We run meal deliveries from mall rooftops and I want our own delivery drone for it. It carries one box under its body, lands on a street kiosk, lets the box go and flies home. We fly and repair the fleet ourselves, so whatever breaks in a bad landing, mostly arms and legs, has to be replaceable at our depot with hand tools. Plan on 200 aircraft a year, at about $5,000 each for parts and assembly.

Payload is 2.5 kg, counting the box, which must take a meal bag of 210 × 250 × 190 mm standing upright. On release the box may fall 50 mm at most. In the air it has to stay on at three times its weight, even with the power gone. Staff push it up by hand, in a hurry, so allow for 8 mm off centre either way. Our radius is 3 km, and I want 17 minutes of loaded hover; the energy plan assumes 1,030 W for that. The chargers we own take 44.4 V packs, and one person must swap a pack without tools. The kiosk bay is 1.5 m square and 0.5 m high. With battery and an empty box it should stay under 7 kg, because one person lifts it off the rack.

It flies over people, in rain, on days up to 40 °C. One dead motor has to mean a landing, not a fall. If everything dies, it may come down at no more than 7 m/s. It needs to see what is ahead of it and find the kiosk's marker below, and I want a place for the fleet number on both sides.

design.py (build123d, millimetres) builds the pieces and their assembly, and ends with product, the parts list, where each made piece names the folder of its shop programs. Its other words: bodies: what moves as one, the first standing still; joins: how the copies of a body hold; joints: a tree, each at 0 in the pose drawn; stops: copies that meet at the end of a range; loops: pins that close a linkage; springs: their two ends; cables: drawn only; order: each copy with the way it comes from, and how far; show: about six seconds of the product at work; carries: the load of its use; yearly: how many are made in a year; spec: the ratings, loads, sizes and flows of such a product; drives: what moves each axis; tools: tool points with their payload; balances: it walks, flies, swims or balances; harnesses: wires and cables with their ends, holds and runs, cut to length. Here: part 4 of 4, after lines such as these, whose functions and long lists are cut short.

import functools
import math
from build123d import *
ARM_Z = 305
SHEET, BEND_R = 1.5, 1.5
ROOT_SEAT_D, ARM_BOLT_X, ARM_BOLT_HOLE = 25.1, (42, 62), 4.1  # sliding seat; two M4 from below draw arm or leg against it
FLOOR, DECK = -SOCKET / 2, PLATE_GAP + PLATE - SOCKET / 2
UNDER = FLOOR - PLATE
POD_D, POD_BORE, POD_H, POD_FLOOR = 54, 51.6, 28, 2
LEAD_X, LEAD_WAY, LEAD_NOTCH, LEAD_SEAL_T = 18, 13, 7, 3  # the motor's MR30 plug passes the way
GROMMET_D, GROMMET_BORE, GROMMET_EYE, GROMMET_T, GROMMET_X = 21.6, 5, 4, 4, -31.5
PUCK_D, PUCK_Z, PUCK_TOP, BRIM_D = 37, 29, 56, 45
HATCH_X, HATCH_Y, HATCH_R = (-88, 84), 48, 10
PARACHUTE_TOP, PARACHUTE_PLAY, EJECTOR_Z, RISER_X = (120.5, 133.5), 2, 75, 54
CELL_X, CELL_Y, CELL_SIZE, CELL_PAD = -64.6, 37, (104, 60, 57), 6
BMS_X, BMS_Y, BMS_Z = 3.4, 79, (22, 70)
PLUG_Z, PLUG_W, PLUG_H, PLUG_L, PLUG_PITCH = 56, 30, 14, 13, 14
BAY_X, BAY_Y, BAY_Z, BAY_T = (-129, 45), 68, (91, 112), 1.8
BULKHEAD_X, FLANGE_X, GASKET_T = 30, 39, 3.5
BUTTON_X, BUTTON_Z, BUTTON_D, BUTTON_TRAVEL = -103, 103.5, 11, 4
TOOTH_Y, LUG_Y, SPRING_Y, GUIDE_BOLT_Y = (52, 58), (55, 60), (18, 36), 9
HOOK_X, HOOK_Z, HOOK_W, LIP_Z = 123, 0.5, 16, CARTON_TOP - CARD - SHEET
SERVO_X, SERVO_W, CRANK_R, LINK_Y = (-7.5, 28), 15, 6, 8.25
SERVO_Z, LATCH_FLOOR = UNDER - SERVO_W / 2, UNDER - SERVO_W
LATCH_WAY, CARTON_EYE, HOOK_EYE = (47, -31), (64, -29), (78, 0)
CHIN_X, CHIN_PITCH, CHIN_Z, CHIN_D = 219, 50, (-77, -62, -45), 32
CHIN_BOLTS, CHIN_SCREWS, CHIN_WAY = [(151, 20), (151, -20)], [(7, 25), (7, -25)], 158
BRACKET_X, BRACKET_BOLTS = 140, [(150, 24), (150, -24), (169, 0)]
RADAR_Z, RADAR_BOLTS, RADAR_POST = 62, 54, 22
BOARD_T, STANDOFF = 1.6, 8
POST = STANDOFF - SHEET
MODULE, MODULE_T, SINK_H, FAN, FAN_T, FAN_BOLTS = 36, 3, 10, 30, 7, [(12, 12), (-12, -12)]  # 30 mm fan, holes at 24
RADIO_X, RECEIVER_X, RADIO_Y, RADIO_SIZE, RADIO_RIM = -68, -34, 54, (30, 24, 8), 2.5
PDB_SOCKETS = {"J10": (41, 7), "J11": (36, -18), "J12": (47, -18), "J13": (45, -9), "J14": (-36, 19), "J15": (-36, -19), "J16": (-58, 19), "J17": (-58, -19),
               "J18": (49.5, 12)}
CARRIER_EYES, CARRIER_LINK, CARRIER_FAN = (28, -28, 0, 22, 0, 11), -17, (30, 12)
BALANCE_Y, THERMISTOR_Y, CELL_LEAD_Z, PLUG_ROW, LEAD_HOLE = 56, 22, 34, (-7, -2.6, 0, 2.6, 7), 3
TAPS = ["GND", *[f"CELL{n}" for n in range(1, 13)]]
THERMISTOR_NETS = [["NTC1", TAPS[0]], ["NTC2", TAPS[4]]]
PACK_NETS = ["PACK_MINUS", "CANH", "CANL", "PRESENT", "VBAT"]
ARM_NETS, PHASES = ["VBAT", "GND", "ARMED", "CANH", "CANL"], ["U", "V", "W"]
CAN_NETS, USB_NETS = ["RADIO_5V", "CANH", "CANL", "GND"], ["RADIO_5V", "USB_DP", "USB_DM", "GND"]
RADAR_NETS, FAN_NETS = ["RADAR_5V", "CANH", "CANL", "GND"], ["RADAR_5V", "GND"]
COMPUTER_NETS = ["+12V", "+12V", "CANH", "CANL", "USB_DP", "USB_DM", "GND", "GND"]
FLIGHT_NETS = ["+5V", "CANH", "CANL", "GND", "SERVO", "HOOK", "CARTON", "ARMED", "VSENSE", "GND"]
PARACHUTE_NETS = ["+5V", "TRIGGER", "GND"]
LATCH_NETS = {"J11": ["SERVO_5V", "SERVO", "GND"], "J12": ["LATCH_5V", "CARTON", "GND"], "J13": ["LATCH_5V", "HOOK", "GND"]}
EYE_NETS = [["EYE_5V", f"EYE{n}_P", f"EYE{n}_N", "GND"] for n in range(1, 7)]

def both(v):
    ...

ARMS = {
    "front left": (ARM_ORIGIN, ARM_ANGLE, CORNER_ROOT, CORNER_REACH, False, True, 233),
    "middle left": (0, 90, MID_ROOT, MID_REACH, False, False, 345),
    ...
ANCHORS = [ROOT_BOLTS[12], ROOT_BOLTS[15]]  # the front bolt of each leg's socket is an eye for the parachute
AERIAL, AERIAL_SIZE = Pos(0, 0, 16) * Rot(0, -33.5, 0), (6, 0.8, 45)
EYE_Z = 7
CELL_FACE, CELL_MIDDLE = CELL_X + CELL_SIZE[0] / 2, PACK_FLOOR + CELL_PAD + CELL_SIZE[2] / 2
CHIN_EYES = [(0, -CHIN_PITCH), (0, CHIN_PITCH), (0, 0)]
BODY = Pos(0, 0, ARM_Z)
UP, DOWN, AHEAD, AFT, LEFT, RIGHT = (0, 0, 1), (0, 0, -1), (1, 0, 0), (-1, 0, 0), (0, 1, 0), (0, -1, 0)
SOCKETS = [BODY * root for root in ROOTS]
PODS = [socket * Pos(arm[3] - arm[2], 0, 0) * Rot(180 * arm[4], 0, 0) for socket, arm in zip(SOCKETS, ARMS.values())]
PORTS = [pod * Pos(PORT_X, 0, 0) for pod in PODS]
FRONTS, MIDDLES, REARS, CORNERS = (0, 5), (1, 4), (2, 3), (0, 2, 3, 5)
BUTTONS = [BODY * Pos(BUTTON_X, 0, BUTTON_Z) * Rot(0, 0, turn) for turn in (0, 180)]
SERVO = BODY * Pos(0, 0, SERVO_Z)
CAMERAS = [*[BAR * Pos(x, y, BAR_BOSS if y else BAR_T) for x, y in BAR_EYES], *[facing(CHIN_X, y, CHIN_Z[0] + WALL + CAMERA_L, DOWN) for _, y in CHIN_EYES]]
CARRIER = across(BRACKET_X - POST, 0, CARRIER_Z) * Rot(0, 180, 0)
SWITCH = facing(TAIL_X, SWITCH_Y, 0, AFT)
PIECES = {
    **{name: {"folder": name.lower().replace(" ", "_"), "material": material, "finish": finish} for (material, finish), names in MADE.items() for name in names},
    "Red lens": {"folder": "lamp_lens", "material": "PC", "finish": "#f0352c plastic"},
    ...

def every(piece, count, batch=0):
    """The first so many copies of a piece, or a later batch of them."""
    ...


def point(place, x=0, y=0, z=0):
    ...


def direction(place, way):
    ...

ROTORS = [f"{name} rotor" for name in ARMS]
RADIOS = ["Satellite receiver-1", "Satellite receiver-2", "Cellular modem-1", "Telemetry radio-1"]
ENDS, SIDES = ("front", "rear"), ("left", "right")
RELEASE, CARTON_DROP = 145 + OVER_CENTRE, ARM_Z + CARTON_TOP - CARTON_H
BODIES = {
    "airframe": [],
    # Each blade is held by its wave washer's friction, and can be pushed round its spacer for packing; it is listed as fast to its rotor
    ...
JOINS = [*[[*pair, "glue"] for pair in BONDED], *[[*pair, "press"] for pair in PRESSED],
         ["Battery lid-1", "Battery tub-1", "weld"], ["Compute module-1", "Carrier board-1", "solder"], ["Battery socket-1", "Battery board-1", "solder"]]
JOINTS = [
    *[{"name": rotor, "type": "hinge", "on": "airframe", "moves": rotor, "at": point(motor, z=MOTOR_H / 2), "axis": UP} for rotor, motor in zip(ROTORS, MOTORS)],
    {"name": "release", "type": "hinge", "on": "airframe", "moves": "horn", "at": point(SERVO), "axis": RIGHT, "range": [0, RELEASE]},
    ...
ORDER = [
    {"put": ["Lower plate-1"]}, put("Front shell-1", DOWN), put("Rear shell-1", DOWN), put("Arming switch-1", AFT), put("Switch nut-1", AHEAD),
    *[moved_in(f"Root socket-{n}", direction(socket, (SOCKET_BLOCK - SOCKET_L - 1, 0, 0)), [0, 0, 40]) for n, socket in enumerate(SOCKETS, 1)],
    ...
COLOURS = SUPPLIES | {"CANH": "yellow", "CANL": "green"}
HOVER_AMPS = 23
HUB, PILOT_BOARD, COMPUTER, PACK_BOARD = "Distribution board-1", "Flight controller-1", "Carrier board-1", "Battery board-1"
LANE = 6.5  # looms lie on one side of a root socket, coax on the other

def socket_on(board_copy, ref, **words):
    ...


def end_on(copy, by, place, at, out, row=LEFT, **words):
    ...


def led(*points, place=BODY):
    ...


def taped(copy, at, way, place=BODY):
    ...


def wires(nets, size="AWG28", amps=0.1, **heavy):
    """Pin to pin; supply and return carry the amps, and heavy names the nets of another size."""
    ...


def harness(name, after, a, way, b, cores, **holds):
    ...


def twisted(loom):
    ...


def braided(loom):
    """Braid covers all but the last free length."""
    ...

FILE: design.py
def arm_looms(k):
    """The loom is soldered to its controller on the bench, and has the slack to tip that out of the pod and off the motor's screws."""
    n, pod, socket = k + 1, PODS[k], SOCKETS[k]
    controller, lane = f"Motor controller-{n}", LANE * (1 if k in (0, 2, 4) else -1)
    grommet = {"by": f"Pod grommet-{n}", "at": point(pod, GROMMET_X + GROMMET_T / 2, 0, GROMMET_EYE), "along": direction(pod, AHEAD)}
    way = [21, "root", 368.7 if k in MIDDLES else 375.7, *led((ARM_BOLT_X[1], lane, -1), place=socket), "grommet", 32]
    loop = led((LEAD_X, 0, -3), (LEAD_X - 0.5, -6, 6), (15, -15, 6), (9, -20, 1), place=pod)
    cores = [[f"ARM{n}>VBAT", "a.1", "b.1", "AWG16 silicone red", 4], ["GND", "a.2", "b.2", "AWG16 silicone black", 4], [f"ARMED{n}>ARMED", "a.3", "b.3", "AWG26 silicone violet", 0.1]]
    pair = {"kind": "2x0.14 twisted pair", "d": 2, "from": "a", "to": "b", "cores": [[net, str(pin), str(pin), COLOURS[net], 0.1] for pin, net in enumerate(ARM_NETS[3:], 4)]}
    return [harness(f"Motor leads {n}", controller, end_on(f"Motor base-{n}", "lead", pod, (LEAD_X, 0, -POD_H / 2), UP), [56, *loop],
                    socket_on(controller, "J2"), wires(PHASES, "AWG18 silicone", 8)),
            braided(harness(f"Arm loom {n}", controller, socket_on(HUB, f"J{n + 1}", keyed="each reaches its own socket only", after=HUB, amps=13), way,  # Mini-Fit Plus HCS contacts
                            socket_on(controller, "J1", out=direction(pod, UP)), cores,
                            root=taped(f"Root socket-{n}", (3 + (k in MIDDLES), lane, -2), AHEAD, socket) | {"after": HUB}, grommet=grommet)) | {"cables": [pair]}]


def radio_looms(radio, k, x, ref):
    """A module's lead to the distribution board, and its coax out along an arm."""
    s, middle, port = (1 if k < 3 else -1), k in MIDDLES, PORTS[k]
    y, top, toward, lane = s * (RADIO_Y - 8), FLOOR + RADIO_SIZE[2], (1 if middle else -1), LANE * (1 if k % 2 else -1)
    name = radio.replace("-", " ")
    jack = end_on(radio, "U.FL", BODY, (x + 7 * toward, y, top), UP, exit=[toward, 0, 0], after=radio)
    way = [24 if middle else 37, "root", 378 if middle else 374, *led((ARM_BOLT_X[1], lane, 5), place=SOCKETS[k]), *led((-40, 0, 7), (-7, 0, 5), (0, 0, 12), place=port)]
    if middle:
        after = f"Satellite antenna-{MIDDLES.index(k) + 1}"
        aerial = end_on(after, "lead", port, (0, 0, PUCK_Z), DOWN)
    else:
        after = f"@fin {REARS.index(k) + 1}"
        aerial = end_on(f"Dipole aerial-{REARS.index(k) + 1}", "lead", port * AERIAL, (0, 0, 0), DOWN)
    return [twisted(harness(f"{name} lead", radio, end_on(radio, "JST GH 4", BODY, (x - 7 * toward, y, top), UP, AHEAD), [40.5, *led((PDB_SOCKETS[ref][0], s * 32, 8))],
                            socket_on(HUB, ref, keyed="each reaches its own socket only"), wires(USB_NETS if "modem" in radio else CAN_NETS, amps=0.4))),
            harness(f"Coax, {name.lower()}", after, jack, way, aerial, [], root=taped(f"Root socket-{k + 1}", (3, 1.4 * lane, 3), AHEAD, SOCKETS[k]) | {"after": radio})
            | {"cables": [{"kind": "coax", "d": 1.13, "from": "a", "to": "b"}]}]


def eye_lead(n, eye):
    """A camera's or the rangefinder's lead to the carrier board."""
    y, row = -CARRIER_EYES[n], BRACKET_X - POST - BOARD_T - 2
    if n < 3:
        side = CAMERAS[n].position.Y
        after, holds = "@cameras", {}
        way = [40 if side else 45, *led((row + 5, side * 0.95, CAMERAS[n].position.Z - ARM_Z), (row, (side + 2 * y) / 3, 107))]
    else:
        lane = CHIN_EYES[n - 3][1] / 11
        after, holds = "@chin", {"tape": taped("Lower plate-1", (147, lane, FLOOR + 1.2), AFT)}
        neck = [*[(CHIN_X - 2, 6 * lane, -49)] * bool(lane), (CHIN_X - 5, lane, -45), (200, lane, -37), (170, lane, -29), (CHIN_WAY, lane, UNDER)]
        way = [135 if lane else 100, *led(*neck), "tape", (53, 50, 51)[n - 3], *led((139, (lane + y) / 2, -2), (row + 2, y, DECK))]
    return twisted(harness(f"{eye.replace('-', ' ')} lead", after, end_on(eye, "lead", CAMERAS[n], (0, 0, 3 if n == 5 else -2), DOWN), way,
                           socket_on(COMPUTER, f"J{n + 2}", keyed="numbered flags", after="@cameras"), wires(EYE_NETS[n], amps=0.15), **holds))


def cell_leads(n):
    cells, taps = f"Cell block-{n + 1}", TAPS[6 * n:6 * n + 7]
    poles = [[net, f"a.{pin}", f"b.{pin}", f"AWG12 silicone {colour}", HOVER_AMPS] for pin, net, colour in ((1, taps[0], "black"), (2, taps[-1], "red"))]
    return [harness(f"Cell leads {n + 1}", PACK_BOARD, end_on(cells, "lead", BODY, (CELL_FACE, both(CELL_Y)[n], CELL_LEAD_Z), AHEAD, pitch=PLUG_PITCH), [16.6],
                    socket_on(PACK_BOARD, f"J{n + 1}", out=AFT), poles),
            *[harness(f"{name} {n + 1}", PACK_BOARD, end_on(cells, "lead", BODY, (CELL_FACE, y, 78), AHEAD, RIGHT), [28, *led((BMS_X - 2, y, 81))],
                      socket_on(PACK_BOARD, ref), wires(nets, "AWG26 silicone"))
              for name, y, ref, nets in (("Cell taps", both(BALANCE_Y)[n], f"J{n + 4}", taps), ("Thermistor lead", both(THERMISTOR_Y)[n], f"J{n + 6}", THERMISTOR_NETS[n]))]]


PLUG_TAILS = BULKHEAD_X + PLUG_L
HARNESSES = [
    *[loom for k in range(6) for loom in arm_looms(k)],
    *[loom for row in zip(RADIOS, MIDDLES + REARS, (RECEIVER_X, RECEIVER_X, RADIO_X, RADIO_X), ("J14", "J15", "J16", "J17")) for loom in radio_looms(*row)],
    harness("Arming lead", HUB, end_on("Arming switch-1", "solder", SWITCH, (0, 0, -16), DOWN, pitch=2.5), [22, "tape", 52, *led((-118, 21, -8), (-105, 19, -6), (-108, 6, -4))], socket_on(HUB, "J8"),
            wires(["FUSED_12V", "ARMED_12V"], "AWG26"), tape=taped("Lower plate-1", (-131, 22, FLOOR + 1), AHEAD)),
    harness("Servo lead", HUB, end_on("Servo case-1", "lead", SERVO, (SERVO_X[1], -28, 0), AHEAD), [61, *led((43, -31, UNDER), (41, -29, 4), (38, -22, 9))], socket_on(HUB, "J11"),
            wires(LATCH_NETS["J11"], "AWG24", 1)),
    harness("Carton sensor lead", HUB, end_on("Photo switch-1", "lead", BODY, (CARTON_EYE[0] - 6, CARTON_EYE[1], LATCH_FLOOR + 4), AFT), [58, *led((51, -31, UNDER), (50, -29, 3), (48, -22, 7))],
            socket_on(HUB, "J12", keyed="numbered flags"), wires(LATCH_NETS["J12"])),
    harness("Hook sensor lead", "Photo switch-2", end_on("Photo switch-2", "lead", BODY, (HOOK_EYE[0] - 6, HOOK_EYE[1], LATCH_FLOOR + 2), AFT),
            [14.2, "tape", 89, *led((46, -16, -26), (47, -29, UNDER), (45, -26, 6), (44, -14, 10))], socket_on(HUB, "J13", keyed="numbered flags", after=HUB), wires(LATCH_NETS["J13"]),
            tape=taped("Latch base-1", (58, -1, LATCH_FLOOR + 1), AFT)),
    harness("Power lead", "@bulkhead", end_on("Battery plug-1", "solder", BODY, (PLUG_TAILS, 0, PLUG_Z - 2), AHEAD, pitch=PLUG_PITCH), [47.5], socket_on(HUB, "J1"),
            wires(["GND", "VBAT"], amps=HOVER_AMPS, GND="AWG12 silicone", VBAT="AWG12 silicone")),
    twisted(harness("Battery data lead", "@bulkhead", end_on("Battery plug-1", "solder", BODY, (PLUG_TAILS, 12, PLUG_Z + 4), AHEAD, pitch=2), [65.5, *led((50, 14, 50), (49, 12, 25))],
                    socket_on(HUB, "J18"), wires(PACK_NETS[1:4]))),
    twisted(harness("Flight link", PILOT_BOARD, socket_on(HUB, "J10"), [85.5, *led((43, 11, 18), (50, 19, 32), (66, 13, 43))], socket_on(PILOT_BOARD, "J1"), wires(FLIGHT_NETS, amps=0.25))),
    harness("Parachute lead", "Parachute-1", end_on("Parachute-1", "lead", BODY, (76, -24, EJECTOR_Z), DOWN), [55], socket_on(PILOT_BOARD, "J2"), wires(PARACHUTE_NETS)),
    twisted(harness("Computer link", HUB, socket_on(HUB, "J9"), [70, *led((106, 7, -3), (113, 20, 2), (128, 20, 13))], socket_on(COMPUTER, "J1", after="@computer"),
                    wires(COMPUTER_NETS, "AWG26", 0.7))),
    *[eye_lead(n, eye) for n, eye in enumerate([*every("Camera", 5), "Rangefinder-1"])],
    twisted(harness("Radar lead", "Radar-1", end_on("Radar-1", "lead", BODY, (BRACKET_X + RADAR_POST, 14, RADAR_Z), AFT), [65, *led((150, 30, RADAR_Z), (141, 42, 58), (135, 52, 55))],
                    socket_on(COMPUTER, "J8"), wires(RADAR_NETS, amps=0.5))),
    harness("Fan lead", "Fan-1", end_on("Fan-1", "lead", CARRIER, (FAN / 2, 8, BOARD_T + MODULE_T + SINK_H + FAN_T / 2), AHEAD), [23], socket_on(COMPUTER, "J9"), wires(FAN_NETS, amps=0.12)),
    *cell_leads(0), *cell_leads(1),
]


def flight(turns):
    return {rotor: 360 * turns * (-1 if arm[5] else 1) for rotor, arm in zip(ROTORS, ARMS.values())}


product = {
    "name": "Six-rotor delivery drone with cargo carton",
    "yearly": 200,
    "pieces": PIECES,
    "bodies": BODIES,
    "joins": JOINS,
    "joints": JOINTS,
    "loops": [{"between": [f"{end} link", f"{end} hook"], "at": point(SERVO, x, LINK_Y), "axis": LEFT} for end, x in zip(ENDS, (HOOK_X, -HOOK_X))],
    "stops": [*[{"joint": f"{side} button", "at": at, "between": [f"Battery button-{n}", "Button guide-1"]} for n, side in enumerate(SIDES, 1) for at in (0, BUTTON_TRAVEL)],
              {"joint": "battery", "at": 0, "between": ["Battery tub-1", "Bulkhead-1"]}, {"joint": "release", "at": 0, "between": ["Hook link-1", "Latch base-1"]}],
    "springs": [{"copy": f"Button spring-{n}", "from": ["airframe", point(button, y=SPRING_Y[0])], "to": [f"{side} button", point(button, y=SPRING_Y[1])]}
                for n, (side, button) in enumerate(zip(SIDES, BUTTONS), 1)],
    "drives": [*[{"joint": rotor, "by": [f"Motor stator-{n}", f"Motor magnets-{n}"], "rated": 0.45, "peak": 0.85, "speed": 33600} for n, rotor in enumerate(ROTORS, 1)],
               {"joint": "release", "by": ["Servo case-1", "Servo horn-1"], "rated": 0.75, "peak": 1.5, "speed": 300}],
    "tools": [{"on": "Latch base-1", "at": point(BODY, z=LIP_Z), "payload_kg": 2.5}],
    "balances": True,
    # Three times the payload
    "carries": [{"on": every("Cargo hook", 2), "newtons": 75}],
    # The parachute's two aramid risers
    "cables": [{"d": 3, "finish": "#c9a640 fabric", "through": [["airframe", point(BODY, x + 2, y, DECK + SHEET + EYE_Z + 5), UP],
                                                                 *[["airframe", point(BODY, RISER_X, math.copysign(HATCH_Y - PARACHUTE_PLAY - 2, y), z), UP] for z in (BAY_Z[0], 126)]]}
               for x, y in ANCHORS],
    "harnesses": HARNESSES,
    "order": ORDER,
    "show": [{"move": flight(5), "seconds": 2, "steady": True}, {"move": flight(6), "seconds": 0.8},
             {"move": {"release": RELEASE}, "seconds": 0.7}, {"move": {"carton": CARTON_DROP}, "seconds": 0.5},
             {"move": {f"{side} button": BUTTON_TRAVEL for side in SIDES}, "seconds": 0.2}, {"move": {"battery": 140}, "seconds": 0.7}, {"move": {"battery": 0}, "seconds": 0.7},
             {"move": {f"{side} button": 0 for side in SIDES}, "seconds": 0.2}, {"move": flight(9), "seconds": 1.2, "steady": True}],
    "spec": {"grams": 5280, "size": [None, None, 445], "volts": 44.4, "watts": 1030, "run_hours": 0.28,
             # The shock of a 10 g opening, shared by the parachute's two anchors
             "loads": [{"on": f"Anchor eye-{n}", "newtons": 400, "way": UP, "at": point(BODY, x, y, DECK + SHEET + EYE_Z)} for n, (x, y) in enumerate(ANCHORS, 1)]},
}
